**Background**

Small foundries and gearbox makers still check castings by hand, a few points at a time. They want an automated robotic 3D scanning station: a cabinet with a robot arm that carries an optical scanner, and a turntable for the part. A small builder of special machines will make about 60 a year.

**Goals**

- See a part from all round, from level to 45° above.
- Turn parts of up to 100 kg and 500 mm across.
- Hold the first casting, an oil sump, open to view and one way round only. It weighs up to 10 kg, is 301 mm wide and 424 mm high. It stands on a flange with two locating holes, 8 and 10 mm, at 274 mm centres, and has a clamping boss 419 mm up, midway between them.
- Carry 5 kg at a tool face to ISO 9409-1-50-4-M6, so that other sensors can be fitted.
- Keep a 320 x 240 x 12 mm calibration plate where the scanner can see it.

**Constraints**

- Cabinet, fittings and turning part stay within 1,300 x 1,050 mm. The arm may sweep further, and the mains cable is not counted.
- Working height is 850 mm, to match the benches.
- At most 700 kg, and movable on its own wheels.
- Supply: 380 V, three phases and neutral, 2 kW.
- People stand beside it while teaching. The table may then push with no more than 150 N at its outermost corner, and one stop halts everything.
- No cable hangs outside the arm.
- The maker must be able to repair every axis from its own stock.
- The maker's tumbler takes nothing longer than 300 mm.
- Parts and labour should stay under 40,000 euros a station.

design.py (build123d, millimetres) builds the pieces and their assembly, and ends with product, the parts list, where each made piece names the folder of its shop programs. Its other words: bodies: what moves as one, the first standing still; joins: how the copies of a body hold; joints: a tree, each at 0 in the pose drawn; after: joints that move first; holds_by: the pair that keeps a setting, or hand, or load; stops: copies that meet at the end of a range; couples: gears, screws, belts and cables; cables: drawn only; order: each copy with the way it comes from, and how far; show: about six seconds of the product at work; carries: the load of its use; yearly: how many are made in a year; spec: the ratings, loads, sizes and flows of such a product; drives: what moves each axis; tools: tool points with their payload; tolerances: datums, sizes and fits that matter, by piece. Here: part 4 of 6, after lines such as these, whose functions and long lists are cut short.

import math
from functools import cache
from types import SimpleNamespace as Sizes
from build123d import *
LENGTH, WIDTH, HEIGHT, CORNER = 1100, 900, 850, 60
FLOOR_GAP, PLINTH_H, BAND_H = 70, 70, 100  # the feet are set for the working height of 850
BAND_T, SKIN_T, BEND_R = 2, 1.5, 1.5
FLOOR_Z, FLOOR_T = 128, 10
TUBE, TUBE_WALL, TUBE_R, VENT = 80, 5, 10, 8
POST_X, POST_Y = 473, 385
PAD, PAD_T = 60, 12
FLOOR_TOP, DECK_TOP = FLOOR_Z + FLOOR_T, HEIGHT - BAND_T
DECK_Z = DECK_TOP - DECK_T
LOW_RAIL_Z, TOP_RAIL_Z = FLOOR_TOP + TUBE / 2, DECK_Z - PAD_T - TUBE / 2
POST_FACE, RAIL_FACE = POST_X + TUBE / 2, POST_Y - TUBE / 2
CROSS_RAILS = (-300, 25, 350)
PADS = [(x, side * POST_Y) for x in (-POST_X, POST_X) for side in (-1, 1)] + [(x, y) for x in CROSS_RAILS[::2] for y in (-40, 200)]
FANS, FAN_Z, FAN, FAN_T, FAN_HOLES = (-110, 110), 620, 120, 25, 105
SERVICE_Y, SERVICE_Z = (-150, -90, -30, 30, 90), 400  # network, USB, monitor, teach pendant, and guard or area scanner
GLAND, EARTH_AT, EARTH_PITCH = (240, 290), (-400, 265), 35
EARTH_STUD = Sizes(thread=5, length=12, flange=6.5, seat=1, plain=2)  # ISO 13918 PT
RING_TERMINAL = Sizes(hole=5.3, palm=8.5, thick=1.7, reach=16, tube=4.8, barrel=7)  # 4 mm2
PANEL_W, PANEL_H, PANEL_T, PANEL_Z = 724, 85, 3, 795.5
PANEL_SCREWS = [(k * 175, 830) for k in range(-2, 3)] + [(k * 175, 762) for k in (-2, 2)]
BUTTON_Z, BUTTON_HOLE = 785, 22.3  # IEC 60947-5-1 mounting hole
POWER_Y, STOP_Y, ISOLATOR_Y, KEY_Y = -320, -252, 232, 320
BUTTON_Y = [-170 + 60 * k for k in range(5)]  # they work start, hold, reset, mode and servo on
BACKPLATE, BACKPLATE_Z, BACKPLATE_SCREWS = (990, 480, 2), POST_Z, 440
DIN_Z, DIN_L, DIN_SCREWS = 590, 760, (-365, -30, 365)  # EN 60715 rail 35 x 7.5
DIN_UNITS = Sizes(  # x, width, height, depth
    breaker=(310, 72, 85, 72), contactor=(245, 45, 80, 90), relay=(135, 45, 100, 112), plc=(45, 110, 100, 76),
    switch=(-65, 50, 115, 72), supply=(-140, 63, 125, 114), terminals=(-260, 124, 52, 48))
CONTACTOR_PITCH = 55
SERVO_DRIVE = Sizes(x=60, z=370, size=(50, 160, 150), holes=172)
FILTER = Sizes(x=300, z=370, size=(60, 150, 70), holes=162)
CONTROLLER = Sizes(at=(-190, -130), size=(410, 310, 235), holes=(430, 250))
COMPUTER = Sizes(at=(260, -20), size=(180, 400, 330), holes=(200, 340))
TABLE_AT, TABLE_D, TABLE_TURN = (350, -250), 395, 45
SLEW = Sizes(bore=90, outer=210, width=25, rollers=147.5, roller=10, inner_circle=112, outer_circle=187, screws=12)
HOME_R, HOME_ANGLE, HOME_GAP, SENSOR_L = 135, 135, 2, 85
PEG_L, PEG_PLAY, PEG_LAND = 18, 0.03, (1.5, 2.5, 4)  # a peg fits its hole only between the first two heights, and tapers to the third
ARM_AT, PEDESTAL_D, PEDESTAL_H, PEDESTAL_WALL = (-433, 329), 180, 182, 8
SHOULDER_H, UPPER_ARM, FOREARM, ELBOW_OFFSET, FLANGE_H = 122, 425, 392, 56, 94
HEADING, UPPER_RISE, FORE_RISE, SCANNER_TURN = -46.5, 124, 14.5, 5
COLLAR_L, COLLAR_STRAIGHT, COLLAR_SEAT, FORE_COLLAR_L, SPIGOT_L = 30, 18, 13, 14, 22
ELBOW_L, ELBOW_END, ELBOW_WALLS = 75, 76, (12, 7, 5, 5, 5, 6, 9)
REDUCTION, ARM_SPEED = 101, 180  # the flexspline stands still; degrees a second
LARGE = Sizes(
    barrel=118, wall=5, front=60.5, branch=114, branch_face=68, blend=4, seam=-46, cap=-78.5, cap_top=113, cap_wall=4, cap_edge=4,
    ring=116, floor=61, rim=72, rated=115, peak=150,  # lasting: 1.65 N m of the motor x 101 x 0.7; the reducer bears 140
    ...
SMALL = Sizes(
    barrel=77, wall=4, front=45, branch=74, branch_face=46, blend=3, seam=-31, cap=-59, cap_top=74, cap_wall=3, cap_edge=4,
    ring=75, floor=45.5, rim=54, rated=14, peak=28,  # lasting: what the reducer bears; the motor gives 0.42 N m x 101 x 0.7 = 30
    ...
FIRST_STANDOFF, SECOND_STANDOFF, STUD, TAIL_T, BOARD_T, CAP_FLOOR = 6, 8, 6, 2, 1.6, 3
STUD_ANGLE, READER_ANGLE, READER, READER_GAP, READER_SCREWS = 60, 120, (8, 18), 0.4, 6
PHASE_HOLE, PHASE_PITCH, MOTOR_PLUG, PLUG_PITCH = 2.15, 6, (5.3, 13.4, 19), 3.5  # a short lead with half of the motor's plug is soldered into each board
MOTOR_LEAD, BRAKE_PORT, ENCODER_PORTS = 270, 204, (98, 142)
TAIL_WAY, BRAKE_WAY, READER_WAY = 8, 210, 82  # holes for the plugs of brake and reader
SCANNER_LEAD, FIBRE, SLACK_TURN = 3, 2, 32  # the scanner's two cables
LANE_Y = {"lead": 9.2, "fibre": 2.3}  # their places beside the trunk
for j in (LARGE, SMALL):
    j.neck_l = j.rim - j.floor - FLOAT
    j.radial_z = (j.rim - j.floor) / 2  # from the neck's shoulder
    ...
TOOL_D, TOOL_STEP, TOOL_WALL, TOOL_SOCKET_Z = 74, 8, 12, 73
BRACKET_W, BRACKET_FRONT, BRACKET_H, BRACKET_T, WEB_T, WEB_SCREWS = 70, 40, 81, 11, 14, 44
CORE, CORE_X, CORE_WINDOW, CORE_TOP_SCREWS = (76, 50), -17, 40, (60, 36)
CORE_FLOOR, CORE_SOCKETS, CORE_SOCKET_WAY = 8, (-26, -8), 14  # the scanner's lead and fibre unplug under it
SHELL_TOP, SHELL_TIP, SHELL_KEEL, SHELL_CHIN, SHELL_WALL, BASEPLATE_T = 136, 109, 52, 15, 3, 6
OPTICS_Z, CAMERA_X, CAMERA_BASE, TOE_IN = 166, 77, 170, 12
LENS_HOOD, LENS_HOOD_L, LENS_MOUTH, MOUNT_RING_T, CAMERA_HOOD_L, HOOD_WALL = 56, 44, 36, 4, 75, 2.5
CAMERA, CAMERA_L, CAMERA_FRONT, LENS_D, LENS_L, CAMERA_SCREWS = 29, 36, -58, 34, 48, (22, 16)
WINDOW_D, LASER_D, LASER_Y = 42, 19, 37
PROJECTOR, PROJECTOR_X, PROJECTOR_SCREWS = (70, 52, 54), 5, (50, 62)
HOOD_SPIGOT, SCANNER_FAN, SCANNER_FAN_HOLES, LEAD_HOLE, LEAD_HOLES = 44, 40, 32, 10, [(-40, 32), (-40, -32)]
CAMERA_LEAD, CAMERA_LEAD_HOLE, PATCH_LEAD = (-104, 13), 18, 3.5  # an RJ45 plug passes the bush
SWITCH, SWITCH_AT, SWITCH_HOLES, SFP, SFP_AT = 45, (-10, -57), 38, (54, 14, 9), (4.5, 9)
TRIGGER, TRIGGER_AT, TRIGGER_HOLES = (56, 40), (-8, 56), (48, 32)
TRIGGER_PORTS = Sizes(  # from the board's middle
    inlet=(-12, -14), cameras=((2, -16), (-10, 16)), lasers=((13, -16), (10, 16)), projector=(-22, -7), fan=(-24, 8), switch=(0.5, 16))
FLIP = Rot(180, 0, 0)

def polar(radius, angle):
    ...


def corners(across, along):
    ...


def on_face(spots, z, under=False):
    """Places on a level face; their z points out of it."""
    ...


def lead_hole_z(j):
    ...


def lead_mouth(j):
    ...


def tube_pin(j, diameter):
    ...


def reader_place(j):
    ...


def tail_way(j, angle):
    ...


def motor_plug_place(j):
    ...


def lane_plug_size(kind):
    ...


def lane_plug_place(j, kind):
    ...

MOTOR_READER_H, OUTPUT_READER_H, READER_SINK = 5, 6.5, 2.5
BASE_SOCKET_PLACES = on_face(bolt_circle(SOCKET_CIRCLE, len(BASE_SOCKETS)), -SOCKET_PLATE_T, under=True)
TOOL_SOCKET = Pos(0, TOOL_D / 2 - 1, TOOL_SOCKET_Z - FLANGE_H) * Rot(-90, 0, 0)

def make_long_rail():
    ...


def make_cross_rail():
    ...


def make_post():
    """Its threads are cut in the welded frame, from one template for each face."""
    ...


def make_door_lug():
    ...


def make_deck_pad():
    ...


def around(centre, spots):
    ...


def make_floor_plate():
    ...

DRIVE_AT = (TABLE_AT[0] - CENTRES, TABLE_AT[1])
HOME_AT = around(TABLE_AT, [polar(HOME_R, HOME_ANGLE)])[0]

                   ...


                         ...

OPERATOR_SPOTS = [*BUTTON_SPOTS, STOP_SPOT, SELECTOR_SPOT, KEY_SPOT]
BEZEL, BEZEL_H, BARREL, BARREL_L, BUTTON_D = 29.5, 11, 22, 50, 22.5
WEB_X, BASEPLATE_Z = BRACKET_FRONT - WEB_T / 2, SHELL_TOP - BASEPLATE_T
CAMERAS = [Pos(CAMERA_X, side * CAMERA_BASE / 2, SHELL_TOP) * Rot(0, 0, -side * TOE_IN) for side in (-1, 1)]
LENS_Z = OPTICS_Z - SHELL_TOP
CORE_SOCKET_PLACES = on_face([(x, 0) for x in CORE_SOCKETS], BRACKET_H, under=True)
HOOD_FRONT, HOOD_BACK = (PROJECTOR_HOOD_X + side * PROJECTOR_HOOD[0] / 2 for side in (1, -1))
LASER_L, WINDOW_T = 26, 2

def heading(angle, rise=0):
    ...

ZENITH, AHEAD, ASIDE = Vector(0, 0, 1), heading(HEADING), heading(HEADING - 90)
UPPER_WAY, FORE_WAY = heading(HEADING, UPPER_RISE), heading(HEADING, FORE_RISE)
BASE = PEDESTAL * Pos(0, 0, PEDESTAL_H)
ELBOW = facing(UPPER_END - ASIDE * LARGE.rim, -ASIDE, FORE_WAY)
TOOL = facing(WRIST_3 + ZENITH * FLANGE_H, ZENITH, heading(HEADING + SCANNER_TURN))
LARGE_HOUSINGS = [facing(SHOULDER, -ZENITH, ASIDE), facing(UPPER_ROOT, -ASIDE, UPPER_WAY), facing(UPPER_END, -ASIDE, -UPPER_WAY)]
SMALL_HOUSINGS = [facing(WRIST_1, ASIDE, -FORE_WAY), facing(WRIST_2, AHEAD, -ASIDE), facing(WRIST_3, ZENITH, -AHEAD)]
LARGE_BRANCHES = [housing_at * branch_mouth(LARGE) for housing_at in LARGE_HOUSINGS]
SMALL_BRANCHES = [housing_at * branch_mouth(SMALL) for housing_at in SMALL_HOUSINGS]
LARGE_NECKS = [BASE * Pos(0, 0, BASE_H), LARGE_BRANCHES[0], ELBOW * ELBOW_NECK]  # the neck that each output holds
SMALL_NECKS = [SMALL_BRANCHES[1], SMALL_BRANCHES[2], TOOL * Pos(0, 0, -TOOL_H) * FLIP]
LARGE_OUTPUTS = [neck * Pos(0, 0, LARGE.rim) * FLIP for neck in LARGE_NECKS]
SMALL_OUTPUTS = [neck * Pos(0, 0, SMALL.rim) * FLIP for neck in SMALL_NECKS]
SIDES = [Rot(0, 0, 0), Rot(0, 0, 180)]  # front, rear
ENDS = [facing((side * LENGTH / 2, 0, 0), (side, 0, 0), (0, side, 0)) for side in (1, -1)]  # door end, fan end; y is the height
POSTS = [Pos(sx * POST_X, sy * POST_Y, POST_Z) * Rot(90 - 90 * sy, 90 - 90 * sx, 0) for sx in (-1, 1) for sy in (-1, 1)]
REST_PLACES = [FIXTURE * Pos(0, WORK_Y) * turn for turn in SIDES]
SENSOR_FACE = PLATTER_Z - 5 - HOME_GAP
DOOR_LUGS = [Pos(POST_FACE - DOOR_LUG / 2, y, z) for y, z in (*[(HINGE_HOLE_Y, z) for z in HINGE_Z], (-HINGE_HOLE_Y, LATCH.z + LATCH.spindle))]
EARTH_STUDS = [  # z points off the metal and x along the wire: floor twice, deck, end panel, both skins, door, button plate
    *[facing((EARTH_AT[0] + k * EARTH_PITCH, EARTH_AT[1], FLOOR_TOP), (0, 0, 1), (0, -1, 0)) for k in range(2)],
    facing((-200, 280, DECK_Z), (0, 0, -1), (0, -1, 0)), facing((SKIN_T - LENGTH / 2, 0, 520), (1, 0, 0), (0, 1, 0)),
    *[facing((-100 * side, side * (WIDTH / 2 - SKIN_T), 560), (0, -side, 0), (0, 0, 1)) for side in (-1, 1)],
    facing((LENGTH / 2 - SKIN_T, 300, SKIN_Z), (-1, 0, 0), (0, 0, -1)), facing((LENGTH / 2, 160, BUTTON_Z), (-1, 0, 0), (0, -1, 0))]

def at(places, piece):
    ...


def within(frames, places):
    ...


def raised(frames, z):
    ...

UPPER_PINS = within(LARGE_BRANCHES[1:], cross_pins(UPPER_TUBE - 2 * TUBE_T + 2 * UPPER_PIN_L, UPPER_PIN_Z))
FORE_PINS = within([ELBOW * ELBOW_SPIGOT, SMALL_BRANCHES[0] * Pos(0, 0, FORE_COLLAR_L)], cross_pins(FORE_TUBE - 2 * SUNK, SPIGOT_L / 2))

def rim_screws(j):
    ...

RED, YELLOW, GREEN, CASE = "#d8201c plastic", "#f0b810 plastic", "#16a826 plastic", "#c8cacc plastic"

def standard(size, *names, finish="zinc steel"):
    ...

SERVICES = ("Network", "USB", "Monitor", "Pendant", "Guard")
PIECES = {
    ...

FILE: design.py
    **standard("ISO10642 M5x16", "Clip screw", "Core screw"),
    **standard("ISO7380 M3x6", "Trigger board screw", "Switch screw", finish="blackened steel"),
    **standard("ISO7380 M3x8", "Button plate screw", finish="blackened steel"),
    **standard("ISO7380 M3x8", "Cap screw"),
    **standard("ISO7380 M3x12", "Socket plate screw"),
    **standard("ISO7380 M3x16", "Scanner fan screw", finish="blackened steel"),
    **standard("ISO7380 M4x6", "Latch screw"),
    **standard("ISO7380 M4x8", "Switchgear screw"),
    **standard("ISO7380 M4x12", "Isolator screw"),
    **standard("ISO7380 M4x35", "Cabinet fan screw"),
    **standard("ISO7380 M5x8", "End panel screw", "Backplate screw"),
    **standard("ISO7380 M5x10", "Jamb screw"),
    **standard("ISO7380 M5x12", "Cover screw", "Pinion screw"),
    **standard("ISO7380 M5x16", "Peg screw"),
    **standard("ISO7380 M5x25", "Hinge screw"),
    **standard("ISO7380 M5x30", "Drive mount screw"),
    **standard("ISO7380 M6x8", "Cam screw"),
    **standard("ISO7380 M6x10", "Unit screw"),
    **standard("ISO7380 M8x12", "Castor screw"),
    **standard("ISO4762 M2x10", "Reader screw"),
    **standard("ISO4762 M3x8", "Projector screw"),
    **standard("ISO4762 M3x12", "Camera screw"),
    **standard("ISO4762 M5x14", "Table motor screw", "Home flag screw"),
    **standard("ISO4762 M5x16", "Web screw", finish="blackened steel"),
    **standard("ISO4762 M6x12", "Flange screw", finish="blackened steel"),
    **standard("ISO4762 M6x20", "Scanner screw", finish="blackened steel"),
    **standard("ISO4762 M6x30", "Rest screw", finish="blackened steel"),
    **standard("ISO4762 M6x35", "Clamp block screw", finish="blackened steel"),
    **standard("ISO4762 M8x35", "Table bearing screw", "Fixture screw", "Upright screw", finish="blackened steel"),
    **standard("ISO4762 M8x35", "Base screw", finish="blackened steel"),
    **standard("ISO4762 M8x65", "Platter screw", "Top bar screw", finish="blackened steel"),
    **standard("ISO4762 M10x25", "Deck screw"),
    **standard("ISO4762 M10x30", "Pedestal screw", finish="blackened steel"),
}


# ================================================================ what moves together, and in what order it is built
def copies(name, count=1, batch=0):
    return [f"{name}-{batch * count + k + 1}" for k in range(count)]


def ones(*names):
    return [f"{name}-1" for name in names]


def put(names, way=None, travel=60):
    return {"put": names, **({"from": [round(v, 6) for v in Vector(way).normalized()], "travel": travel} if way is not None else {})}


def fit(group, way, travel):
    return put([f"@{group}"], way, travel)


def sprung(names):
    """A snap ring, sprung into its groove."""
    return {"put": names, "in_place": "opened"}


def screw_in(names, places, travel=30):
    return [put([name], Plane(place).z_dir, travel) for name, place in zip(names, places)]


def joined(how, first, second):
    return [[a, b, how] for a in first for b in second]


NECKS = ones("Arm base", "Large housing", "Elbow") + copies("Large housing", 3)[1:] + copies("Small housing", 3)[1:] + ones("Tool flange", "Small housing")
NECK_PINS = dict(zip(NECKS, copies("Neck dowel", len(NECKS))))
JOINT_PLUGS = ("Motor plug", "Lead plug", "Fibre plug")


class ArmJoint:
    """One of the six joints: its copies, its joins and the way it is built on the bench."""

    def __init__(self, number, on, moves, axis, zero, reach):
        self.name, self.on, self.moves, self.axis, self.range = f"J{number}", on, moves, axis, [-reach - zero, reach - zero]
        self.size, self.j = ("Large", LARGE) if number <= 3 else ("Small", SMALL)
        self.number, self.batch, self.frame = number, (number - 1) % 3, (LARGE_HOUSINGS + SMALL_HOUSINGS)[number - 1]
        self.housed, self.driven = (moves, on) if number <= 2 else (on, moves)  # J1 and J2 turn about their fixed outputs
        self.output = (LARGE_OUTPUTS + SMALL_OUTPUTS)[number - 1]
        self.out, self.spins = Plane(self.frame).z_dir, f"{self.name} rotor"

    def own(self, *names, count=1):
        return [copy for name in names for copy in copies(f"{self.size} {name}", count, self.batch)]

    def shared(self, *names, count=1):
        return [copy for name in names for copy in copies(name, count, self.number - 1)]

    def bodies(self):
        housed = (self.own("housing", "motor case", "lead sleeve", "wave washer", "stator", "windings", "bearing plate", "bore ring", "shaft seal", "hat O-ring", "flexspline", "output bearing outer ring",
                           "output seal", "brake", "tail plate", "tail bearing outer ring", "drive board", "grommet", "cable tie", "gasket", "cap")
                  + self.own("rotor bearing outer ring", count=2) + self.own("reducer screw", count=self.j.bolts) + self.own("brake screw", "cap standoff", count=3)
                  + self.shared("Brake standoff", "Board standoff", "Cap screw", count=3) + self.shared("Motor encoder reader", "Output encoder reader", *JOINT_PLUGS)
                  + self.shared("Reader screw", "Reader dowel", count=2))
        driven = (self.own("circular spline", "output bearing inner ring", "output flange", "spline O-ring", "nose seal", "tube hub", "cable tube", "output encoder ring", "tail bearing inner ring")
                  + self.own("output screw", count=self.j.out_bolts) + self.own("rim screw", count=self.j.radials) + self.shared("Tube pin"))
        spins = self.own("rotor shaft", "rotor", "shaft ring", "wave generator", "nose ring", "brake disc", "motor encoder ring") + self.own("rotor bearing inner ring", count=2)
        return {self.housed: housed, self.driven: driven, self.spins: spins}

    def joins(self):
        """The brake's disc has no join: it slides on the shaft's flats, so that both its faces grip."""
        ways = {"glue": [("stator", "motor case"), ("rotor", "rotor shaft"), ("gasket", "cap"), ("grommet", "drive board")],
                "press": [("lead sleeve", "motor case"), ("shaft seal", "bearing plate"), ("nose seal", "output flange"), ("output seal", "housing"), ("wave generator", "rotor shaft"),
                          ("motor encoder ring", "rotor shaft"), ("output encoder ring", "cable tube"), ("cable tube", "tube hub"), ("tail bearing outer ring", "tail plate")],
                "tie": [("cable tie", "tail plate")]}
        front_ring = self.own("rotor bearing outer ring", count=2)[1:]  # the rear one slides in its seat, against the wave washer
        seats = joined("press", front_ring, self.own("bearing plate")) + joined("press", self.own("rotor bearing inner ring", count=2), self.own("rotor shaft"))
        pins = joined("press", self.shared("Tube pin"), self.own("tube hub")) + joined("press", self.shared("Reader dowel", count=2), self.own("tail plate"))
        return [[*self.own(*two), how] for how, pairs in ways.items() for two in pairs] + seats + pins + joined("tie", self.own("cable tie"), self.shared(*JOINT_PLUGS))

    def steps(self):
        own, shared, out, back, name = self.own, self.shared, self.out, -self.out, self.name
        rear, front = zip(own("rotor bearing outer ring", count=2), own("rotor bearing inner ring", count=2))
        return {"group": name, "steps": [
            put(own("housing")), put([NECK_PINS[f"{self.size} housing-{self.batch + 1}"]], Plane(self.frame).x_dir, 20),
            {"group": f"{name} motor", "steps": [
                put(own("motor case")), *screw_in(own("lead sleeve"), [self.frame * lead_mouth(self.j)], 20), put(own("stator", "windings"), out, 50), put(own("wave washer"), out, 60),
                {"group": f"{name} plate", "steps": [
                    put(own("bearing plate")), put(list(front), back, 30), sprung(own("bore ring")),
                    {"group": f"{name} shaft", "steps": [put(own("rotor shaft")), put(own("rotor"), back, 70), put(list(rear), back, 50)]}, fit(f"{name} shaft", back, 60),
                    sprung(own("shaft ring")), put(own("shaft seal"), out, 40), put(own("hat O-ring"), out, 60)]},
                fit(f"{name} plate", out, 90)]},
            fit(f"{name} motor", out, 120),  # its leads go first, and lie in the shelf's notch
            put(own("flexspline", "circular spline", "wave generator", "output bearing outer ring", "output bearing inner ring"), out, 60),
            put(own("reducer screw", count=self.j.bolts), out, 70), sprung(own("nose ring")), put(own("output seal"), out, 30),
            {"group": f"{name} output", "steps": [put(own("output flange")), put(own("nose seal", "spline O-ring"), back, 20)]}, fit(f"{name} output", out, 30),
            {"group": f"{name} tube", "steps": [put(own("tube hub")), put(own("cable tube"), back, 30), *screw_in(shared("Tube pin"), [self.output * tube_pin(self.j, 0)], 50)]}, fit(f"{name} tube", out, 140),
            put(own("output screw", count=self.j.out_bolts), out, 50),
            put(own("brake", "brake disc"), back, 60), put(own("brake screw", count=3), back, 60), put(own("motor encoder ring"), back, 40),
            put(shared("Brake standoff", count=3), back, 40),
            {"group": f"{name} tail", "steps": [
                put(own("tail plate")), put(own("tail bearing outer ring", "tail bearing inner ring"), out, 40), put(shared("Reader dowel", count=2), back, 20),
                put(shared("Motor encoder reader"), out, 40), put(shared("Output encoder reader"), back, 20), put(shared("Reader screw", count=2), back, 20)]},
            fit(f"{name} tail", back, 50),
            put(shared("Board standoff", count=3), back, 40), put(own("output encoder ring"), back, 30),
            put(shared(*JOINT_PLUGS), back, 60), {"put": own("cable tie"), "in_place": "tied"},  # the tie is drawn tight once the lane's cables are in
            {"group": f"{name} board", "steps": [put(own("drive board")), put(own("grommet"), back, 20)]}, fit(f"{name} board", back, 30), put(own("cap standoff", count=3), back, 30)]}

    def cap_steps(self):
        """When the cables on both sides of the joint are plugged in."""
        return [{"group": f"{self.name} cap", "steps": [put(self.own("cap")), put(self.own("gasket"), self.out, 40)]}, fit(f"{self.name} cap", -self.out, 40),
                put(self.shared("Cap screw", count=3), -self.out, 30)]

    def rim_steps(self):
        return screw_in(self.own("rim screw", count=self.j.radials), within([(LARGE_NECKS + SMALL_NECKS)[self.number - 1]], rim_screws(self.j)), 20)

    def hinges(self):
        common = {"type": "hinge", "at": list(self.frame.position), "axis": list(self.axis)}
        return [{"name": self.name, "on": self.on, "moves": self.moves, "range": self.range, **common}, {"name": self.spins, "on": self.housed, "moves": self.spins, **common}]

    def couple(self):
        ratio, mate = (-REDUCTION, "flexspline") if self.housed == self.moves else (REDUCTION, "circular spline")
        return {"follows": self.spins, "drive": self.name, "ratio": ratio, "between": self.own("wave generator", mate), "unit": True}

    def drive(self):
        return {"joint": self.name, "by": self.own("stator", "rotor"), "rated": self.j.rated, "peak": self.j.peak, "speed": ARM_SPEED, "brake": True}


J1, J2, J3, J4, J5, J6 = ARM = [
    ArmJoint(1, "frame", "shoulder", ZENITH, 0, 175),
    ArmJoint(2, "shoulder", "upper arm", ASIDE, UPPER_RISE - 90, 175),
    ArmJoint(3, "upper arm", "forearm", ASIDE, FORE_RISE - UPPER_RISE, 160),
    ArmJoint(4, "forearm", "wrist 1", ASIDE, -FORE_RISE, 175),
    ArmJoint(5, "wrist 1", "wrist 2", AHEAD, -90, 175),
    ArmJoint(6, "wrist 2", "scanner", ZENITH, SCANNER_TURN, 175)]

COLLAR_SCREWS = [copies("Large rim screw", LARGE.radials, batch) for batch in (3, 4)]
FORE_COLLAR_SCREWS = copies("Small rim screw", SMALL.radials, 3)
EARTHS = list(zip(copies("Earth stud", 7) + ones("Panel earth stud"), copies("Earth terminal", 8), copies("Earth nut", 8)))
EARTHED = ones("Floor plate", "Floor plate", "Deck", "End panel") + copies("Side skin", 2) + ones("Door", "Button plate")
BASE_SOCKET_COPIES, CORE_SOCKET_COPIES = ones("Trunk socket", "Scanner socket", "Fibre socket"), ["Scanner socket-2", "Fibre socket-2"]
REST_PINS, TOP_DOWELS = ones("Rest pin", "Diamond pin"), copies("Upright dowel", 2, 2)
LINKS = {
    "frame": [],  # castors, feet, fans, buttons and switches move within themselves, but are drawn still
    "upper arm": copies("Upper arm collar", 2) + ones("Upper arm tube") + copies("Upper arm pin", 4) + COLLAR_SCREWS[0] + COLLAR_SCREWS[1],
    "forearm": ones("Elbow", "Forearm tube", "Forearm collar") + copies("Forearm pin", 4) + FORE_COLLAR_SCREWS,
    "scanner": ones("Tool flange", "Tool socket", "Flange dowel", "Bracket foot", "Bracket web", "Bracket head", "Scanner dowel", "Scanner core", "Scanner baseplate", "Scanner shell",
                    "Projector", "Projector hood", "Projector window", "Scanner fan", "Trigger board", "Camera switch") + CORE_SOCKET_COPIES
    + [copy for name in ("Scanner screw", "Aiming laser", "Camera", "Lens", "Camera hood", "Hood mount", "Lens hood", "Lead bush", "Camera bush") for copy in copies(name, 2)]
    + [copy for name in ("Flange screw", "Web screw", "Core screw", "Shell screw", "Projector screw", "Scanner fan screw", "Scanner fan nut", "Camera screw", "Trigger standoff",
                         "Trigger board screw", "Switch standoff", "Switch screw") for copy in copies(name, 4)] + copies("Hood screw", 10),
    "table": ones("Table bearing inner ring", "Table gear", "Platter", "Home flag screw", "Fixture foot", "Top bar", "Clamp block", "Rest pin", "Diamond pin", "Sump") + copies("Platter screw", SLEW.screws)
    + [copy for name in ("Fixture dowel", "Fixture screw", "Upright", "Rest bracket", "Peg cross pin", "Clamp block screw") for copy in copies(name, 2)]
    + [copy for name in ("Upright screw", "Top bar screw", "Rest dowel") for copy in copies(name, 4)] + copies("Upright dowel", 6) + copies("Rest screw", 8),
    "pinion": ones("Table motor shaft", "Pinion", "Pinion washer", "Pinion screw"),
    "clamp": ones("Clamp screw", "Clamp pad"),  # the pad stands still on the part while the screw turns in it
    "door": ones("Door", "Latch body", "Peg bar") + [copy for name in ("Door peg", "Peg screw", "Hinge leaf", "Latch screw") for copy in copies(name, 2)] + list(EARTHS[6]),
    "latch": ones("Latch handle", "Latch cam", "Cam screw"),
}
for joint in ARM:
    for body, members in joint.bodies().items():
        LINKS[body] = LINKS.get(body, []) + members
for members in LINKS.values():
    members += [pin for neck, pin in NECK_PINS.items() if neck in members]


LOW_RAILS, TOP_RAILS, CROSS, POST_COPIES = copies("Long rail", 2), copies("Long rail", 2, 1), copies("Cross rail", 5), copies("Post", 4)
RAIL_UNITS = ones("Circuit breaker") + copies("Contactor", 2) + ones("Safety relay", "PLC", "Ethernet switch", "Control supply", "Terminal row")
JOINS = [
    # screws of arm, scanner and table are set with thread locker, which is no join here
    # MIG fillets on the frame, pedestal and hinge leaves; TIG seams, ground flush, on plinth and hood
    *joined("weld", LOW_RAILS + CROSS[:2] + copies("Plinth", 2) + copies("Plinth strip", 2) + copies("Foot nut", 4), ones("Floor plate")),
    *joined("weld", CROSS[:2], LOW_RAILS), *joined("weld", CROSS[2:], TOP_RAILS),
    *[[post, rails[k % 2], "weld"] for k, post in enumerate(POST_COPIES) for rails in (LOW_RAILS, TOP_RAILS)],
    *[[pad, under, "weld"] for pad, under in zip(copies("Deck pad", 8), TOP_RAILS * 2 + [CROSS[2]] * 2 + [CROSS[4]] * 2)],
    *joined("weld", copies("Plinth", 2), copies("Plinth strip", 2)),
    *joined("weld", copies("Top band", 2) + ones("Panel strip", "Band strip", "Table skirt"), ones("Deck cover")),
    *joined("weld", copies("Top band", 2), ones("Panel strip", "Band strip")),
    *joined("weld", ones("Pedestal foot", "Pedestal top"), ones("Pedestal tube")),
    *joined("weld", copies("Hinge leaf", 2), ones("Door")),
    *[[lug, POST_COPIES[post], "weld"] for lug, post in zip(copies("Door lug", 3), (3, 3, 2))],
    *[[piece, stud, "weld"] for (stud, _, _), piece in zip(EARTHS, EARTHED)],  # by capacitor discharge, and masked for coating
    *joined("press", copies("Panel nut", len(PANEL_SCREWS)), ones("Panel strip")),
    *joined("press", copies("Backplate nut", 7), ones("Backplate")),
    *joined("glue", ones("Door buffer"), ones("Side skin")),
    *joined("snap", ones("Clamp pad"), ones("Clamp screw")),
    *joined("snap", ones("Deck plug"), ones("Deck cover")),
    *joined("clamp", RAIL_UNITS, ones("DIN rail")),
    *joined("rests", ones("Calibration target"), copies("Target clip", 4)),
    *joined("rests", ones("Sump"), REST_PINS),
    *joined("press", copies("Fixture dowel", 2), ones("Fixture foot")),
    *[[pin, upright, "press"] for k, upright in enumerate(copies("Upright", 2)) for pin in (*copies("Upright dowel", 2, k), TOP_DOWELS[k], *copies("Rest dowel", 2, k))],
    *[[*two, "press"] for two in zip(copies("Peg cross pin", 2), copies("Rest bracket", 2))],
    *joined("press", copies("Base dowel", 2), ones("Pedestal top")),
    *joined("snap", copies("Lead bush", 2) + copies("Camera bush", 2), ones("Scanner baseplate")),
    *[[*two, "press"] for two in zip(REST_PINS + ones("Flange dowel", "Scanner dowel"), copies("Rest bracket", 2) + ones("Tool flange", "Bracket head"))],
    *[[pin, neck, "press"] for neck, pin in NECK_PINS.items()],
    *[[pin, end, "press"] for name, ends in (("Upper arm pin", copies("Upper arm collar", 2)), ("Forearm pin", ones("Elbow", "Forearm collar")))
      for k, end in enumerate(ends) for pin in copies(name, 2, k)],
    # epoxy in the scanner's hoods and in the lapped seats of the arm tubes; a link cures in a jig that holds both ends by pilot and dowel, and is then reamed and pinned
    *joined("glue", copies("Upper arm collar", 2), ones("Upper arm tube")),
    *joined("glue", ones("Elbow", "Forearm collar"), ones("Forearm tube")),
    *joined("glue", ones("Projector window") + copies("Aiming laser", 2), ones("Projector hood")),
    *[[*two, "glue"] for two in zip(copies("Hood mount", 2), copies("Camera hood", 2))],
    *[join for joint in ARM for join in joint.joins()],
]

ABOVE, BELOW, FRONT, REAR, DOOR_END, FAN_END = (0, 0, 1), (0, 0, -1), (0, -1, 0), (0, 1, 0), (1, 0, 0), (-1, 0, 0)
FACING, BEHIND_FIXTURE, LOOK = heading(TABLE_TURN - 90), heading(TABLE_TURN + 90), Plane(TOOL).x_dir
SIGHTS = [Plane(TOOL * camera).x_dir for camera in CAMERAS]
OVER_RAIL = {"path": [[0, 0, TUBE + 10], [0, -WIDTH, 0]]}


def earth(number, travel=60):
    """Stud, ring terminal and nut."""
    return [put([name], Plane(EARTH_STUDS[number]).z_dir, travel) for name in EARTHS[number]]


ORDER = [  # coating follows each welded group, and each link's cables are drawn in before it is joined on
    put(ones("Floor plate")), put(copies("Foot nut", 4), BELOW, 30), put(copies("Earth stud", 2), ABOVE, 20), put(LOW_RAILS, ABOVE, 100), put(CROSS[:2], ABOVE, 100), put(POST_COPIES, ABOVE, 100),
    put(copies("Door lug", 3), DOOR_END, 60), put(TOP_RAILS, ABOVE, 100), put(CROSS[2:], ABOVE, 100), put(copies("Deck pad", 8), ABOVE, 30),
    put(["Plinth-1"], FRONT, 100), put(["Plinth-2"], REAR, 100), put(["Plinth strip-1"], DOOR_END, 30), put(["Plinth strip-2"], FAN_END, 30),
    put(copies("Castor fork", 4) + copies("Castor wheel", 4), BELOW, 120), put(copies("Castor screw", 16), BELOW, 130),
    *[step for k in range(4) for step in ({"group": f"foot {k + 1}", "steps": [put(copies("Levelling foot", 1, k)), put(copies("Foot lock nut", 1, k), ABOVE, 80)]}, fit(f"foot {k + 1}", BELOW, 180))],
    {"group": "switchgear", "steps": [
        put(ones("Backplate")), put(copies("Backplate nut", 7), REAR, 20),
        {"group": "rail", "steps": [put(ones("DIN rail")), *[put([unit], FAN_END, 800) for unit in RAIL_UNITS]]},  # they clip on from the front
        fit("rail", FRONT, 30),
        put(ones("Table servo drive", "Mains filter"), FRONT, 160), put(copies("Switchgear screw", 7), FRONT, 170)]},
    {"put": ["@switchgear"], "path": [[0, -200, 0], [1200, 0, 0]]}, put(copies("Backplate screw", 4), FRONT, 30),
    put(copies("Earth terminal", 2), ABOVE, 750), put(copies("Earth nut", 2), ABOVE, 750),
    {"put": ones("Arm controller", "Computer"), **OVER_RAIL}, {"put": copies("Unit screw", 8), "path": [[0, 0, 400], [0, -WIDTH, 0]]},
    {"group": "deck", "steps": [
        put(ones("Deck")), *earth(2), put(ones("Table bearing outer ring", "Table bearing inner ring"), ABOVE, 40), put(copies("Table bearing screw", SLEW.screws), ABOVE, 50),
        put(ones("Drive mount"), ABOVE, 40), put(copies("Drive mount screw", 4), ABOVE, 50),
        put(ones("Table motor", "Table motor shaft"), BELOW, 90), put(copies("Table motor screw", 4), ABOVE, 50),
        put(ones("Pinion"), ABOVE, 40), put(ones("Pinion washer"), ABOVE, 20), put(ones("Pinion screw"), ABOVE, 30),
        put(ones("Home sensor"), BELOW, 90), put(["Sensor nut-1"], ABOVE, 70), put(["Sensor nut-2"], BELOW, 30)]},
    fit("deck", ABOVE, 300), put(copies("Deck screw", 8), ABOVE, 90),
    {"group": "hood", "steps": [
        put(ones("Deck cover")), put(copies("Top band", 2), BELOW, 110),
        {"group": "panel strip", "steps": [put(ones("Panel strip")), put(copies("Panel nut", len(PANEL_SCREWS)), FAN_END, 20)]},
        fit("panel strip", BELOW, 110), put(ones("Band strip"), BELOW, 110), put(ones("Table skirt"), ABOVE, 60)]},
    fit("hood", ABOVE, 180), put(copies("Cover washer", 4), ABOVE, 80), put(copies("Cover screw", 4), ABOVE, 80), put(ones("Deck plug"), ABOVE, 70),
    {"group": "panel", "steps": [
        put(ones("Button plate")), *earth(7), put(ones("Stop disc"), DOOR_END, 20),
        put(copies("Button body", 5) + copies("Green button", 2) + ones("White button", "Red button", "Yellow button"), DOOR_END, 70),
        *[put(ones(*unit), DOOR_END, 70) for unit in (("Emergency stop body", "Emergency stop head"), ("Selector body", "Selector knob"), ("Key switch body", "Key switch barrel"))],
        put(copies("Operator nut", 8), FAN_END, 70), put(ones("Isolator"), FAN_END, 80), put(ones("Isolator plate", "Isolator handle"), DOOR_END, 50), put(copies("Isolator screw", 4), DOOR_END, 60)]},
    fit("panel", DOOR_END, 90), put(copies("Button plate screw", len(PANEL_SCREWS)), DOOR_END, 60),
    put(ones("Table gear"), ABOVE, 60),
    {"group": "platter", "steps": [put(ones("Platter")), put(ones("Home flag screw"), BELOW, 30)]},
    fit("platter", ABOVE, 40), put(copies("Platter screw", SLEW.screws), ABOVE, 110),
    {"group": "pedestal", "steps": [put(ones("Pedestal foot")), put(ones("Pedestal tube"), ABOVE, 30), put(ones("Pedestal top"), ABOVE, 40), put(copies("Base dowel", 2), ABOVE, 30)]},
    fit("pedestal", ABOVE, 130), put(copies("Pedestal screw", 6), ABOVE, 220),
    {"group": "base", "steps": [
        put(ones("Arm base")), put([NECK_PINS["Arm base-1"]], ABOVE, 20), put(ones("Socket plate"), BELOW, 20), put(copies("Socket plate screw", 3), BELOW, 30), put(BASE_SOCKET_COPIES, BELOW, 30)]},
    fit("base", ABOVE, 40), put(copies("Base screw", 4), ABOVE, 90),
    J1.steps(), fit("J1", ZENITH, 40), *J1.rim_steps(),
    J2.steps(), fit("J2", ASIDE, 40), *J2.rim_steps(), *J1.cap_steps(),
    {"group": "upper arm", "steps": [put(ones("Upper arm tube")), put(["Upper arm collar-1"], -UPPER_WAY, 40), put(["Upper arm collar-2"], UPPER_WAY, 40),
                                     *screw_in(copies("Upper arm pin", 4), UPPER_PINS)]},
    fit("upper arm", UPPER_WAY, 40), *screw_in(COLLAR_SCREWS[0], within(LARGE_BRANCHES[1:2], rim_screws(LARGE)), 20),
    J3.steps(), fit("J3", UPPER_WAY, 40), *screw_in(COLLAR_SCREWS[1], within(LARGE_BRANCHES[2:], rim_screws(LARGE)), 20), *J2.cap_steps(),
    {"group": "forearm", "steps": [put(ones("Forearm tube")), put(ones("Elbow"), -FORE_WAY, 40), put(ones("Forearm collar"), FORE_WAY, 40),
                                   put([NECK_PINS["Elbow-1"]], ASIDE, 20), *screw_in(copies("Forearm pin", 4), FORE_PINS)]},
    fit("forearm", -ASIDE, 40), *J3.rim_steps(),
    J4.steps(), fit("J4", FORE_WAY, 40), *screw_in(FORE_COLLAR_SCREWS, within(SMALL_BRANCHES[:1], rim_screws(SMALL)), 20), *J3.cap_steps(),
    J5.steps(), fit("J5", ASIDE, 40), *J4.rim_steps(), *J4.cap_steps(),
    J6.steps(), fit("J6", AHEAD, 40), *J5.rim_steps(), *J5.cap_steps(),
    {"group": "tool flange", "steps": [put(ones("Tool flange")), *screw_in(ones("Tool socket"), [TOOL * TOOL_SOCKET]), put(ones("Flange dowel"), ABOVE, 20),
                                       put([NECK_PINS["Tool flange-1"]], BELOW, 20)]},
    fit("tool flange", ABOVE, 40), *J6.rim_steps(), *J6.cap_steps(),
    {"group": "bracket", "steps": [put(ones("Bracket foot")), put(ones("Bracket web"), ABOVE, 30), put(copies("Web screw", 2), BELOW, 30)]},
    fit("bracket", ABOVE, 30), put(copies("Flange screw", 4), ABOVE, 90),
    put(ones("Bracket head"), ABOVE, 30), put(copies("Web screw", 2, 1), ABOVE, 30), put(ones("Scanner dowel"), ABOVE, 20),
    {"group": "scanner", "steps": [
        put(ones("Scanner baseplate")), put(copies("Lead bush", 2) + copies("Camera bush", 2), BELOW, 20),
        {"group": "core", "steps": [put(ones("Scanner core")), put(CORE_SOCKET_COPIES, BELOW, 30)]}, fit("core", BELOW, 30), put(copies("Core screw", 4), ABOVE, 30),
        put(ones("Projector"), ABOVE, 30), put(copies("Projector screw", 4), ABOVE, 70), put(copies("Camera", 2), ABOVE, 70), put(copies("Camera screw", 4), BELOW, 70),
        {"group": "projector hood", "steps": [
            put(ones("Projector hood")), put(ones("Projector window") + copies("Aiming laser", 2), LOOK, 40),
            {"put": ones("Scanner fan"), "path": [list(LOOK * 12), [0, 0, -80]]}, put(copies("Scanner fan screw", 4), -LOOK, 30),
            {"put": copies("Scanner fan nut", 4)[::2], "path": [list(LOOK * 12), [0, 0, -80]]}, {"put": copies("Scanner fan nut", 4)[1::2], "path": [list(LOOK * 24), [0, 0, -80]]}]},
        fit("projector hood", ABOVE, 80),
        *[step for k in range(2) for step in ({"group": f"camera hood {k + 1}", "steps": [put(copies("Camera hood", 1, k)), put(copies("Hood mount", 1, k), SIGHTS[k], 30)]},
                                              fit(f"camera hood {k + 1}", ABOVE, 90))],
        put(copies("Hood screw", 10), BELOW, 80), *[put(copies(name, 1, k), SIGHTS[k], 90) for name in ("Lens", "Lens hood") for k in range(2)],
        put(copies("Trigger standoff", 4), BELOW, 70), put(ones("Trigger board"), BELOW, 60), put(copies("Trigger board screw", 4), BELOW, 60),
        put(copies("Switch standoff", 4), BELOW, 70), put(ones("Camera switch"), BELOW, 60), put(copies("Switch screw", 4), BELOW, 60),
        put(ones("Scanner shell"), BELOW, 70), put(copies("Shell screw", 4), ABOVE, 100)]},
    fit("scanner", ABOVE, 30), put(copies("Scanner screw", 2), BELOW, 30),
    *[step for k, way in enumerate((FRONT, REAR)) for step in ({"group": f"skin {k + 1}", "steps": [put(copies("Side skin", 1, k)), *earth(4 + k, 140)]}, fit(f"skin {k + 1}", way, 140))],
    *[{"put": [name], "path": [[0, -sy * 120, 0], [sx * 120, 0, 0]]} for name, (sy, sx) in zip(copies("Jamb shim", 4), corners(2, 2))],
    put(copies("Jamb screw", 6), DOOR_END, 100), put(copies("Panel standoff", 6), FAN_END, 60), put(ones("Door buffer"), DOOR_END, 100),
    {"group": "door", "steps": [
        put(ones("Door")), put(copies("Hinge arm", 2) + copies("Hinge leaf", 2), FAN_END, 50), *earth(6),
        put(copies("Door peg", 2), DOOR_END, 30), put(ones("Peg bar"), FAN_END, 50), put(copies("Peg screw", 2), FAN_END, 60),
        put(ones("Latch body", "Latch handle"), DOOR_END, 100), put(copies("Latch screw", 2), FAN_END, 70)]},
    fit("door", DOOR_END, 130), {"put": copies("Hinge screw", 4), "path": [[-30, 0, 0], [0, -120, 0], [-LENGTH, 0, 0]]},  # a fitter holds the door open for these and the cam
    *[{"put": [name], "path": [[-30, 0, 0], [0, 60, 0], [-LENGTH, 0, 0]]} for name in ones("Latch cam", "Cam screw")],
    {"group": "end panel", "steps": [
        put(ones("End panel")), *earth(3), put(copies("Cabinet fan", 2), DOOR_END, 40), put(copies("Cabinet fan screw", 8), FAN_END, 50), put(copies("Cabinet fan nut", 8), DOOR_END, 20),
        put(ones("Mains gland"), FAN_END, 30), put(ones("Gland nut"), DOOR_END, 50),
        put(ones(*[f"{name} socket" for name in SERVICES]), FAN_END, 70), put(copies("Operator nut", len(OPERATOR_SPOTS) + len(SERVICES))[len(OPERATOR_SPOTS):], DOOR_END, 70)]},
    fit("end panel", FAN_END, 60), put(copies("End panel screw", 6), FAN_END, 40),
    put(copies("Target clip", 4), ABOVE, 30), put(copies("Clip screw", 4), ABOVE, 40), put(ones("Calibration target"), ABOVE, 30),
    {"group": "fixture", "steps": [
        put(ones("Fixture foot")), put(copies("Fixture dowel", 2), ABOVE, 50), put(copies("Upright", 2), ABOVE, 30), put(copies("Upright screw", 4), BELOW, 50),
        put(TOP_DOWELS, ABOVE, 30), put(ones("Top bar"), ABOVE, 40), put(copies("Top bar screw", 4), ABOVE, 80), put(copies("Upright dowel", 4), BELOW, 50),
        *[step for k, place in enumerate(REST_PLACES) for step in (
            {"group": f"rest {k + 1}", "steps": [put(copies("Rest bracket", 1, k)), put([REST_PINS[k]], ABOVE, 30), put(copies("Peg cross pin", 1, k), -Plane(place).x_dir, 30)]},
            fit(f"rest {k + 1}", BEHIND_FIXTURE, 70))],
        put(ones("Clamp block"), BEHIND_FIXTURE, 70), put(copies("Rest screw", 8) + copies("Clamp block screw", 2), BEHIND_FIXTURE, 40),
        put(copies("Rest dowel", 4), BEHIND_FIXTURE, 40)]},  # a setting bar on both pegs holds pitch and level to 0.02 while the brackets are tightened, reamed and dowelled
    fit("fixture", ABOVE, 60), put(copies("Fixture screw", 2), ABOVE, 50),

    {"put": ones("Sump"), "path": [[0, 0, PEG_L + 4], list(FACING * 300)]}, put(ones("Clamp pad"), FACING, 300), put(ones("Clamp screw"), ABOVE, 120),
]


# ================================================================ cables
# each but a motor's phases is drawn as one round cord with all its cores; in the cabinet they take the short way, without ducts and ties
# in the arm the copper is loose, finely stranded FEP cores, which twist without strain; the fibre is a bend-insensitive cord (G.657.B3)
PANEL_BACK, DROP_X, MAINS, CONTROL, DATA = LENGTH / 2 + PANEL_T - BARREL_L, 440, "black rubber", "blue plastic", "#2f8f5a plastic"
ISOLATOR_BACK, UNITS, EARTH, BOND_Y, GLASS = LENGTH / 2 - 64, DIN_UNITS, "#9ac020 plastic", 260, "#e8d020 plastic"
RESET_Y = BUTTON_Y[2]
SECOND_CONTACTOR = (UNITS.contactor[0] - CONTACTOR_PITCH, *UNITS.contactor[1:])
MOTOR_PLUGS = [(DRIVE_AT[0], DRIVE_AT[1] + 42, DECK_TOP - depth) for depth in (170, 208)]
LINK_WAYS = {J3: [("forearm", ELBOW, [(20, 0, ELBOW_OFFSET - 8), (ELBOW_L + SPIGOT_L, 0, ELBOW_OFFSET)])]}  # round the elbow's bend
UNDER_PLATE, PORTS = BASEPLATE_Z - FIRST_STANDOFF - BOARD_T - 3, TRIGGER_PORTS
SFP_MOUTH, SFP_Y = SWITCH_AT[0] + SFP_AT[0] + SFP[0] / 2, SWITCH_AT[1] + SFP_AT[1]


def cable(d, finish, *runs):
    """A cable through the corners of its runs, each (body, place, points); corners are bent to a little over three diameters where there is room."""
    stops = [(body, (place * Pos(*point)).position) for body, place, points in runs for point in points]
    ways = [b[1] - a[1] for a, b in zip(stops, stops[1:])]
    through = [(*stops[0], ways[0])]
    for (body, corner), before, after in zip(stops[1:], ways, ways[1:]):
        room = [way.length * (0.9 if way is ways[0] or way is ways[-1] else 0.49) for way in (before, after)]
        cut = min(3.2 * d * math.tan(math.radians(before.get_angle(after)) / 2), *room)
        through += [(body, corner - before.normalized() * cut, before), (body, corner + after.normalized() * cut, after)] if cut > 0.5 else [(body, corner, after)]
    through.append((*stops[-1], ways[-1]))
    return {"d": d, "finish": finish, "through": [[body, [round(v, 2) for v in point], [round(v, 4) for v in way.normalized()]] for body, point, way in through]}


def in_tube(j, kind):
    """Where each of the three cables lies in a cable tube."""
    return {"trunk": (0, -1.7), "lead": (-1.2, j.trunk / 2 - 0.3), "fibre": (1.6, j.trunk / 2 - 0.5)}[kind]


def to_output(joint, kind, apex):
    """From the cap, through the grommet and down the cable tube."""
    j, spot = joint.j, in_tube(joint.j, kind)
    return [(joint.housed, joint.frame, [(*spot, apex)]), (joint.driven, joint.frame, [(*spot, j.floor), (*spot, j.rim)])]


def to_branch(joint, y, apex):
    """From the cap, along the lane beside the motor, under the tie, and toward the branch."""
    return [(joint.housed, joint.frame, [(joint.j.lane, y, apex), (joint.j.lane, y, -2)])]


def backward(runs):
    return [(body, place, points[::-1]) for body, place, points in runs[::-1]]


def trunk_from(joint, by_tube):
    """The trunk cable, from its plug on a drive board to where it leaves the joint."""
    j, face = joint.j, joint.j.board_z - BOARD_T
    if by_tube:
        return [(joint.housed, joint.frame, [(j.tube_port, in_tube(j, "trunk")[1], face - j.trunk / 2 - 1)]), *to_output(joint, "trunk", face - 2.2 * j.trunk)]
    return [(joint.housed, joint.frame, [(*j.branch_port, face - 1.8 * j.trunk)]), *to_branch(joint, j.branch_port[1], face - 1.8 * j.trunk)]


def between_joints():
    """The trunk's runs from each joint to the next. J1 and J2 are entered by their cable tubes, the others by their branches."""
    return [(after.j, trunk_from(before, before.number > 2) + over_the_elbow(before, -4) + backward(trunk_from(after, after.number <= 2))) for before, after in zip(ARM, ARM[1:])]


def plug_to_tube(joint, kind, place=None):
    """From the end of the lead's or fibre's plug that faces the cap, over the board and down the cable tube."""
    x, y, z = lane_plug_place(joint.j, kind).position
    apex = joint.j.cap_seat + (FIBRE if kind == "fibre" else 0)
    return [(joint.housed, joint.frame, [(x, y, z - lane_plug_size(kind)[-1]), (x, y, apex)]), *to_output(joint, place or kind, apex)]


def plug_to_branch(joint, kind):
    """From its other end toward the branch. Between two joints that stand close, the fibre has a loose turn in the neck, which doubles the length that twists."""
    (x, y, z), half = lane_plug_place(joint.j, kind).position, SLACK_TURN / 2
    turn = [(joint.j.branch_face - 5, *spot) for spot in ((half, -6), (half, half), (-half, half), (-half, 2), (0, 2))]
    return [(joint.housed, joint.frame, [(x, y, z), *([(x, y, z + 3 * FIBRE), *turn] if kind == "fibre" and joint in (J1, J5, J6) else [(x, y, -2)])])]


def through_the_arm(kind, start, end):
    """The seven lengths of the scanner's lead or fibre: from the base to J1's plug, from each joint's plug to the next, and from J6's to the scanner."""
    lengths, runs = [], start
    for joint in ARM:
        sides = plug_to_branch(joint, kind), plug_to_tube(joint, kind)
        arriving, leaving = sides[::-1] if joint.number <= 2 else sides
        lengths.append(runs + backward(arriving))
        runs = leaving + over_the_elbow(joint, LANE_Y[kind])
    return [*lengths, runs + end]


def behind_socket(body, place, lead):
    return [(body, place, [(0, 0, -8), (0, 0, -8 - lead)])]


def joint_leads(joint):
    j, end = joint.j, joint.j.board_z + 2

    def lead(d, finish, *points):
        return cable(d, finish, (joint.housed, joint.frame, points))

    def port(angle):
        return *polar(j.port, angle), end

    plug, hole, clear = motor_plug_place(j).position, lead_hole_z(j), j.tail - TAIL_T - 3
    brake, reader = tail_way(j, BRAKE_WAY), tail_way(j, READER_WAY)
    side = reader_place(j) * Pos(0, -READER[1] / 2, MOTOR_READER_H - 1)
    sleeved = [(k * j.phase_lead / 2, hole + (0.6 if k else -0.3) * j.phase_lead) for k in (-1, 0, 1)]  # the three phases, bundled
    return [*[lead(j.phase_lead, RED, (x, -j.gap / 2 - 2, z), (x, plug.Y, z), (2 * x, plug.Y, plug.Z)) for x, z in sleeved],
            *[lead(j.phase_lead, RED, *[(k * PLUG_PITCH, plug.Y, z) for z in (plug.Z - MOTOR_PLUG[2], clear)], (j.motor_port[0] + k * PHASE_PITCH, j.motor_port[1], end))
              for k in (-1, 0, 1)],
            lead(1.4, "blue plastic", (*brake, j.brake_back), (*brake, clear), port(BRAKE_PORT)),
            lead(1.2, "grey plastic", tuple(side.position), (*reader, side.position.Z), (*reader, clear), port(ENCODER_PORTS[0])),
            lead(1.2, "grey plastic", (*polar(j.encoder / 2 + READER_GAP + READER[0], READER_ANGLE), clear), (*polar(j.port, READER_ANGLE + 8), clear), port(ENCODER_PORTS[1]))]


def in_cabinet(d, finish, *points):
    return cable(d, finish, ("frame", Pos(), points))


def terminal(unit, side, shift=0):
    """On top of a rail-mounted unit (side 1) or under it (side -1)."""
    x, _, height, depth = unit
    return x + shift, RAIL_FACE - BACKPLATE[2] - 0.4 * depth, DIN_Z + side * height / 2


def wall_terminal(unit, side, shift=0, out=0.5):
    return unit.x + shift, RAIL_FACE - BACKPLATE[2] - out * unit.size[2], unit.z + side * unit.size[1] / 2


def top_of(unit, x, y):
    return unit.at[0] + x, unit.at[1] + y, FLOOR_TOP + unit.size[2]


def link(d, finish, start, level, end):
    """A wire that leaves its terminal upright, runs level, and enters the other one upright."""
    return in_cabinet(d, finish, start, (*start[:2], level), (*end[:2], level), end)


def from_panel(d, finish, y, level, end, back=PANEL_BACK):
    return in_cabinet(d, finish, (back, y, BUTTON_Z), (DROP_X, y, BUTTON_Z), (DROP_X, y, level), (*end[:2], level), end)


def up_the_pedestal(d, finish, start, level, socket):
    """From a unit in the cabinet to its socket under the arm."""
    mouth = BASE * BASE_SOCKET_PLACES[socket] * Pos(0, 0, 15)
    x, y = ARM_AT[0] + 0.4 * (mouth.position.X - ARM_AT[0]), ARM_AT[1] + 0.4 * (mouth.position.Y - ARM_AT[1])
    return cable(d, finish, ("frame", Pos(), [start, (*start[:2], level), (x, y, level), (x, y, HEIGHT + 40)]), ("frame", mouth, [(0, 0, 40), (0, 0, 0)]))


def from_service(d, finish, y, end):
    return in_cabinet(d, finish, (BARREL_L - LENGTH / 2, y, SERVICE_Z), (-440, y, SERVICE_Z), (-400, y, 495), (*end[:2], 495), end)


def in_scanner(d, finish, *points):
    return cable(d, finish, ("scanner", TOOL, points))


def over_the_elbow(joint, shift):
    return [(body, place * Pos(0, shift), points) for body, place, points in LINK_WAYS.get(joint, [])]


def on_trigger(port):
    return *around(TRIGGER_AT, [port])[0], UNDER_PLATE


def camera_lead(d, finish, number, x, *onward):
    """From a camera's back, down through its bush."""
    y, high = CAMERA_LEAD[1] * (1 - 2 * number), LENS_Z + (6 if d == PATCH_LEAD else -6)
    return cable(d, finish, ("scanner", TOOL * CAMERAS[number], [(CAMERA_FRONT - CAMERA_L, y / 4, high), (x, y, high), (x, y, -20)]), ("scanner", TOOL, onward))


def on_switch(x, y):
    return *around(SWITCH_AT, [(x, y)])[0], UNDER_PLATE - 3


def earth_wire(number, *via):
    """From a stud's ring terminal, straight out of its barrel and on through the cabinet."""
    mouth = [(RING_TERMINAL.reach + lead, 0, EARTH_STUD.seat + RING_TERMINAL.tube / 2) for lead in (0, 26)]
    return [("door" if EARTHED[number] == "Door-1" else "frame", EARTH_STUDS[number], mouth), ("frame", Pos(), via)]


def bond(number, *via):
    """From a stud, by the corners given, to an earth terminal of the row."""
    end, level = terminal(UNITS.terminals, -1, 6 * number - 64), 554 - 4 * number
    via = [(x, y, level if z is None else z) for x, y, z in via]
    return cable(3, EARTH, *earth_wire(number, *via, (end[0], BOND_Y, level), (*end[:2], level), end))


def hood_lead(d, finish, start, via, shift, port):
    hole = around(LEAD_HOLES[0], [shift])[0]
    return in_scanner(d, finish, start, via, (*hole, via[2]), (*hole, UNDER_PLATE), on_trigger(port))


CABLES = [
    in_cabinet(10, MAINS, (-760, GLAND[0], 5), (-660, GLAND[0], 5), (-660, *GLAND), (-470, *GLAND), (-470, 205, 480), (DROP_X - 20, 205, 490), (DROP_X - 20, ISOLATOR_Y - 12, BUTTON_Z),
               (ISOLATOR_BACK, ISOLATOR_Y - 12, BUTTON_Z)),
    cable(3, EARTH, *backward(earth_wire(0, (EARTH_AT[0], EARTH_AT[1] - 42, GLAND[1]), (-480, GLAND[0] + 4, GLAND[1])))),
    bond(1, (EARTH_AT[0] + EARTH_PITCH, EARTH_AT[1] - 42, None)), bond(2, (-200, 238, None)), bond(3, (-400, 150, None)),
    bond(4, (100, -400, 640), (-300, -400, None)), bond(5, (-100, 440, 722), (-100, BOND_Y, 722), (-100, BOND_Y, None)),
    bond(6, (530, 290, 300), (470, 280, 300), (470, 280, None)),  # hangs in a loop, for the door's swing
    bond(7, (455, 118, BUTTON_Z), (455, 118, None), (455, BOND_Y, None)),
    from_panel(10, MAINS, ISOLATOR_Y + 12, 700, terminal(UNITS.breaker, 1), ISOLATOR_BACK),
    in_cabinet(10, MAINS, terminal(UNITS.breaker, -1, -10), wall_terminal(FILTER, 1, out=0.4)),
    link(10, MAINS, wall_terminal(FILTER, -1), 255, terminal(UNITS.terminals, -1, 50)),
    link(6, MAINS, terminal(UNITS.terminals, 1, 50), 690, terminal(UNITS.supply, 1, -15)),
    link(7, MAINS, terminal(UNITS.terminals, 1, 35), 715, terminal(UNITS.contactor, 1, 10)),
    link(7, MAINS, terminal(UNITS.contactor, -1), 520, terminal(SECOND_CONTACTOR, -1)),
    link(7, MAINS, terminal(SECOND_CONTACTOR, 1, 12), 680, top_of(CONTROLLER, 170, 120)),
    in_cabinet(6, MAINS, terminal(SECOND_CONTACTOR, 1, -4), (186, 307, 660), (186, 215, 660), (186, 215, 510), (70, 215, 510), (70, 215, SERVO_DRIVE.z + SERVO_DRIVE.size[1] / 2)),
    link(6, MAINS, terminal(UNITS.terminals, -1, 30), 505, top_of(COMPUTER, -60, 150)),
    link(3, CONTROL, terminal(UNITS.supply, -1, -15), 515, terminal(UNITS.terminals, -1, -10)),
    *[link(3, CONTROL, terminal(UNITS.terminals, 1, 20 - 8 * k), 668 + 4 * k, terminal(unit, 1, -6)) for k, unit in enumerate((UNITS.switch, UNITS.plc, UNITS.relay))],
    *[link(2, CONTROL, terminal(UNITS.relay, 1, 2 + 4 * k), 655 - 4 * k, terminal(unit, 1, -16)) for k, unit in enumerate((UNITS.contactor, SECOND_CONTACTOR))],
    from_panel(4, YELLOW, STOP_Y, 722, terminal(UNITS.relay, 1, -2), PANEL_BACK + 1),
    *[from_panel(2.5, CONTROL, y, 686 + 3 * k, terminal(UNITS.plc, 1, 48 - 7 * k)) for k, y in enumerate((POWER_Y, *BUTTON_Y)) if y != RESET_Y],
    from_panel(3, YELLOW, KEY_Y, 708, terminal(UNITS.relay, 1, 14)),  # automatic or teaching
    from_panel(2.5, YELLOW, RESET_Y, 660, terminal(UNITS.contactor, 1, 19)),  # reset, in series with both mirror contacts
    link(2.5, YELLOW, terminal(UNITS.contactor, -1, -18), 535, terminal(SECOND_CONTACTOR, -1, 18)),
    link(2.5, YELLOW, terminal(SECOND_CONTACTOR, -1, -18), 525, terminal(UNITS.relay, -1, 8)),
    link(2, CONTROL, terminal(UNITS.relay, -1, -8), 528, terminal(UNITS.plc, -1, 45)),
    link(3, YELLOW, terminal(UNITS.relay, -1, -4), 490, wall_terminal(SERVO_DRIVE, 1, 18, 0.3)),  # STO
    link(3, YELLOW, terminal(UNITS.relay, -1, -12), 500, wall_terminal(SERVO_DRIVE, 1, 10, 0.3)),  # safely limited speed and torque
    link(4, CONTROL, terminal(UNITS.terminals, -1, 12), 430, top_of(CONTROLLER, -60, 120)),
    *[in_cabinet(3, CONTROL, (-LENGTH / 2 + SKIN_T + FAN_T, -x, FAN_Z + FAN / 2 - 1), (-490, -x, FAN_Z + FAN / 2 - 1), (*terminal(UNITS.terminals, 1, -50 + 8 * k)[:2], FAN_Z + FAN / 2 - 1),
                 terminal(UNITS.terminals, 1, -50 + 8 * k)) for k, x in enumerate(FANS)],
    link(4, CONTROL, (*HOME_AT, DECK_TOP + SENSOR_FACE - SENSOR_L), 664, terminal(UNITS.plc, 1, -20)),
    *[in_cabinet(6, finish, plug, (plug[0], -120, plug[2]), (50 + 14 * k, 120, 540), (50 + 14 * k, 240, 500), (50 + 14 * k, 240, SERVO_DRIVE.z + SERVO_DRIVE.size[1] / 2))
      for k, (plug, finish) in enumerate(zip(MOTOR_PLUGS, ("#e07818 plastic", DATA)))],
    link(4, DATA, terminal(UNITS.plc, -1, 20), 512, wall_terminal(SERVO_DRIVE, 1)),
    link(4, DATA, terminal(UNITS.plc, -1, -40), 510, terminal(UNITS.switch, -1, 8)),
    link(4, DATA, terminal(UNITS.switch, -1), 500, top_of(COMPUTER, -60, 110)),
    link(4, DATA, terminal(UNITS.switch, -1, -8), 440, top_of(CONTROLLER, 120, 120)),
    link(3, YELLOW, terminal(UNITS.relay, -1), 470, top_of(CONTROLLER, 185, 80)),  # to the controller's safety inputs
    link(4, YELLOW, top_of(CONTROLLER, 185, 60), 480, terminal(UNITS.relay, -1, 16)),  # from its safety outputs: the pendant's stop and enabling switch
    link(3, CONTROL, terminal(UNITS.plc, 1, -36), 662, terminal(UNITS.terminals, 1, -8)),  # the scanner's start signal
    *[from_service(5, finish, y, end) for y, finish, end in zip(SERVICE_Y, (DATA, MAINS, MAINS, YELLOW, YELLOW),
                                                                (*[top_of(COMPUTER, -60, y) for y in (-130, -70, -10)], top_of(CONTROLLER, -100, 130), terminal(UNITS.relay, -1, -18)))],
    up_the_pedestal(8, MAINS, top_of(CONTROLLER, -170, 120), 700, 0),
    up_the_pedestal(4.5, CONTROL, terminal(UNITS.terminals, 1, -24), 708, 1),
    up_the_pedestal(FIBRE, GLASS, terminal(UNITS.switch, 1, 8), 720, 2),
    cable(LARGE.trunk, MAINS, *behind_socket("frame", BASE * BASE_SOCKET_PLACES[0], 10), *backward(trunk_from(J1, True))),
    *[cable(j.trunk, MAINS, *runs) for j, runs in between_joints()],
    *[cable(d, finish, *runs)
      for d, finish, kind, start, end in zip((SCANNER_LEAD, FIBRE), (CONTROL, GLASS), ("lead", "fibre"), BASE_SOCKET_PLACES[1:], CORE_SOCKET_PLACES)
      for runs in through_the_arm(kind, behind_socket("frame", BASE * start, 10),
                                  [("scanner", TOOL, [(*in_tube(SMALL, kind), BRACKET_T + 4)]), ("scanner", TOOL * end, [(0, 0, 28), (0, 0, 15)])])],
    cable(SCANNER_LEAD, CONTROL, *plug_to_tube(J6, "lead", "trunk"),  # the tool socket's lead shares the contacts of J6's plug
          ("scanner", TOOL, [(*in_tube(SMALL, "trunk"), TOOL_SOCKET_Z - FLANGE_H), (0, TOOL_D / 2 - 9, TOOL_SOCKET_Z - FLANGE_H)])),
    *[lead for joint in ARM for lead in joint_leads(joint)],
    in_scanner(SCANNER_LEAD, CONTROL, (CORE_SOCKETS[0], 0, BRACKET_H + CORE_FLOOR), (CORE_X, 0, UNDER_PLATE), (CORE_X, CORE[1] / 2 + 4, UNDER_PLATE), on_trigger(PORTS.inlet)),
    in_scanner(FIBRE, GLASS, (CORE_SOCKETS[1], 0, BRACKET_H + CORE_FLOOR), *[(x, y, UNDER_PLATE - 1) for x, y in ((CORE_SOCKETS[1], 0), (CORE_SOCKETS[1], -30), (46, -30), (46, SFP_Y), (SFP_MOUTH, SFP_Y))]),
    camera_lead(PATCH_LEAD, DATA, 0, CAMERA_LEAD[0] - 3, on_switch(-8, -21)),
    camera_lead(PATCH_LEAD, DATA, 1, CAMERA_LEAD[0] - 3, (CORE_X - 8, 50, UNDER_PLATE - 8), (CORE_X - 8, CORE[1] / 2 + 4, UNDER_PLATE), (CORE_X - 8, -CORE[1] / 2 - 4, UNDER_PLATE),
                (CORE_X - 8, -42, UNDER_PLATE - 10), on_switch(-8, -3)),
    camera_lead(2.5, CONTROL, 0, CAMERA_LEAD[0] + 2, (CORE_X + 4, -48, UNDER_PLATE - 10), (CORE_X + 4, -CORE[1] / 2 - 4, UNDER_PLATE + 2), (CORE_X + 4, CORE[1] / 2 + 4, UNDER_PLATE + 2),
                on_trigger(PORTS.cameras[0])),
    camera_lead(2.5, CONTROL, 1, CAMERA_LEAD[0] + 2, on_trigger(PORTS.cameras[1])),
    in_scanner(2, RED, on_trigger(PORTS.switch), (CORE_X + 9, CORE[1] / 2 + 4, UNDER_PLATE), (CORE_X + 9, -CORE[1] / 2, UNDER_PLATE + 2), (CORE_X + 9, SWITCH_AT[1] + SWITCH / 2 - 2, UNDER_PLATE + 2)),
    hood_lead(3, MAINS, (-20, PROJECTOR[1] / 2, SHELL_TOP + 22), (-24, 36, SHELL_TOP + 22), (1.5, 1), PORTS.projector),
    in_scanner(3, DATA, (-20, -PROJECTOR[1] / 2, SHELL_TOP + 20), (-22, -38, SHELL_TOP + 20),  # two pairs, with small plugs that pass the bush
               *[(*around(LEAD_HOLES[1], [(0, -2.3)])[0], z) for z in (SHELL_TOP + 20, UNDER_PLATE - 6)], (LEAD_HOLES[1][0], SWITCH_AT[1] - 12, UNDER_PLATE - 3), on_switch(-14, -12)),
    hood_lead(1.5, CONTROL, (HOOD_BACK + HOOD_WALL + 10, 19, SHELL_TOP + 30), (-42, 26, SHELL_TOP + 26), (-1, -2), PORTS.fan),
    hood_lead(1.5, RED, (HOOD_FRONT - LASER_L, LASER_Y, OPTICS_Z), (0, LASER_Y, OPTICS_Z), (-2, 1.5), PORTS.lasers[1]),
    in_scanner(1.5, RED, (HOOD_FRONT - LASER_L, -LASER_Y, OPTICS_Z), (*LEAD_HOLES[1], OPTICS_Z), (*LEAD_HOLES[1], UNDER_PLATE), (CORE_X - 6, -32, UNDER_PLATE + 3),
               (CORE_X - 6, CORE[1] / 2 + 4, UNDER_PLATE + 3), on_trigger(PORTS.lasers[0])),
]


if __name__ == "__main__":
    assembly = Compound(children=[
        Pos(0, 0, FLOOR_Z) * make_floor_plate(),  # Floor plate-1
        *at([Pos(0, side * POST_Y, z) for z in (LOW_RAIL_Z, TOP_RAIL_Z) for side in (-1, 1)], make_long_rail()),  # Long rail
        *at([Pos(x, 0, LOW_RAIL_Z) * FLIP for x in (-POST_X, POST_X)] + [Pos(x, 0, TOP_RAIL_Z) for x in CROSS_RAILS], make_cross_rail()),  # Cross rail
        *at(POSTS, make_post()),  # Post
        *at(DOOR_LUGS, make_door_lug()),  # Door lug
        *at(on_face(PADS, DECK_Z - PAD_T), make_deck_pad()),  # Deck pad
        *at(raised(SIDES, FLOOR_GAP), make_plinth()),  # Plinth
        *at(within(ENDS, [Pos(0, FLOOR_GAP)]), make_plinth_strip()),  # Plinth strip
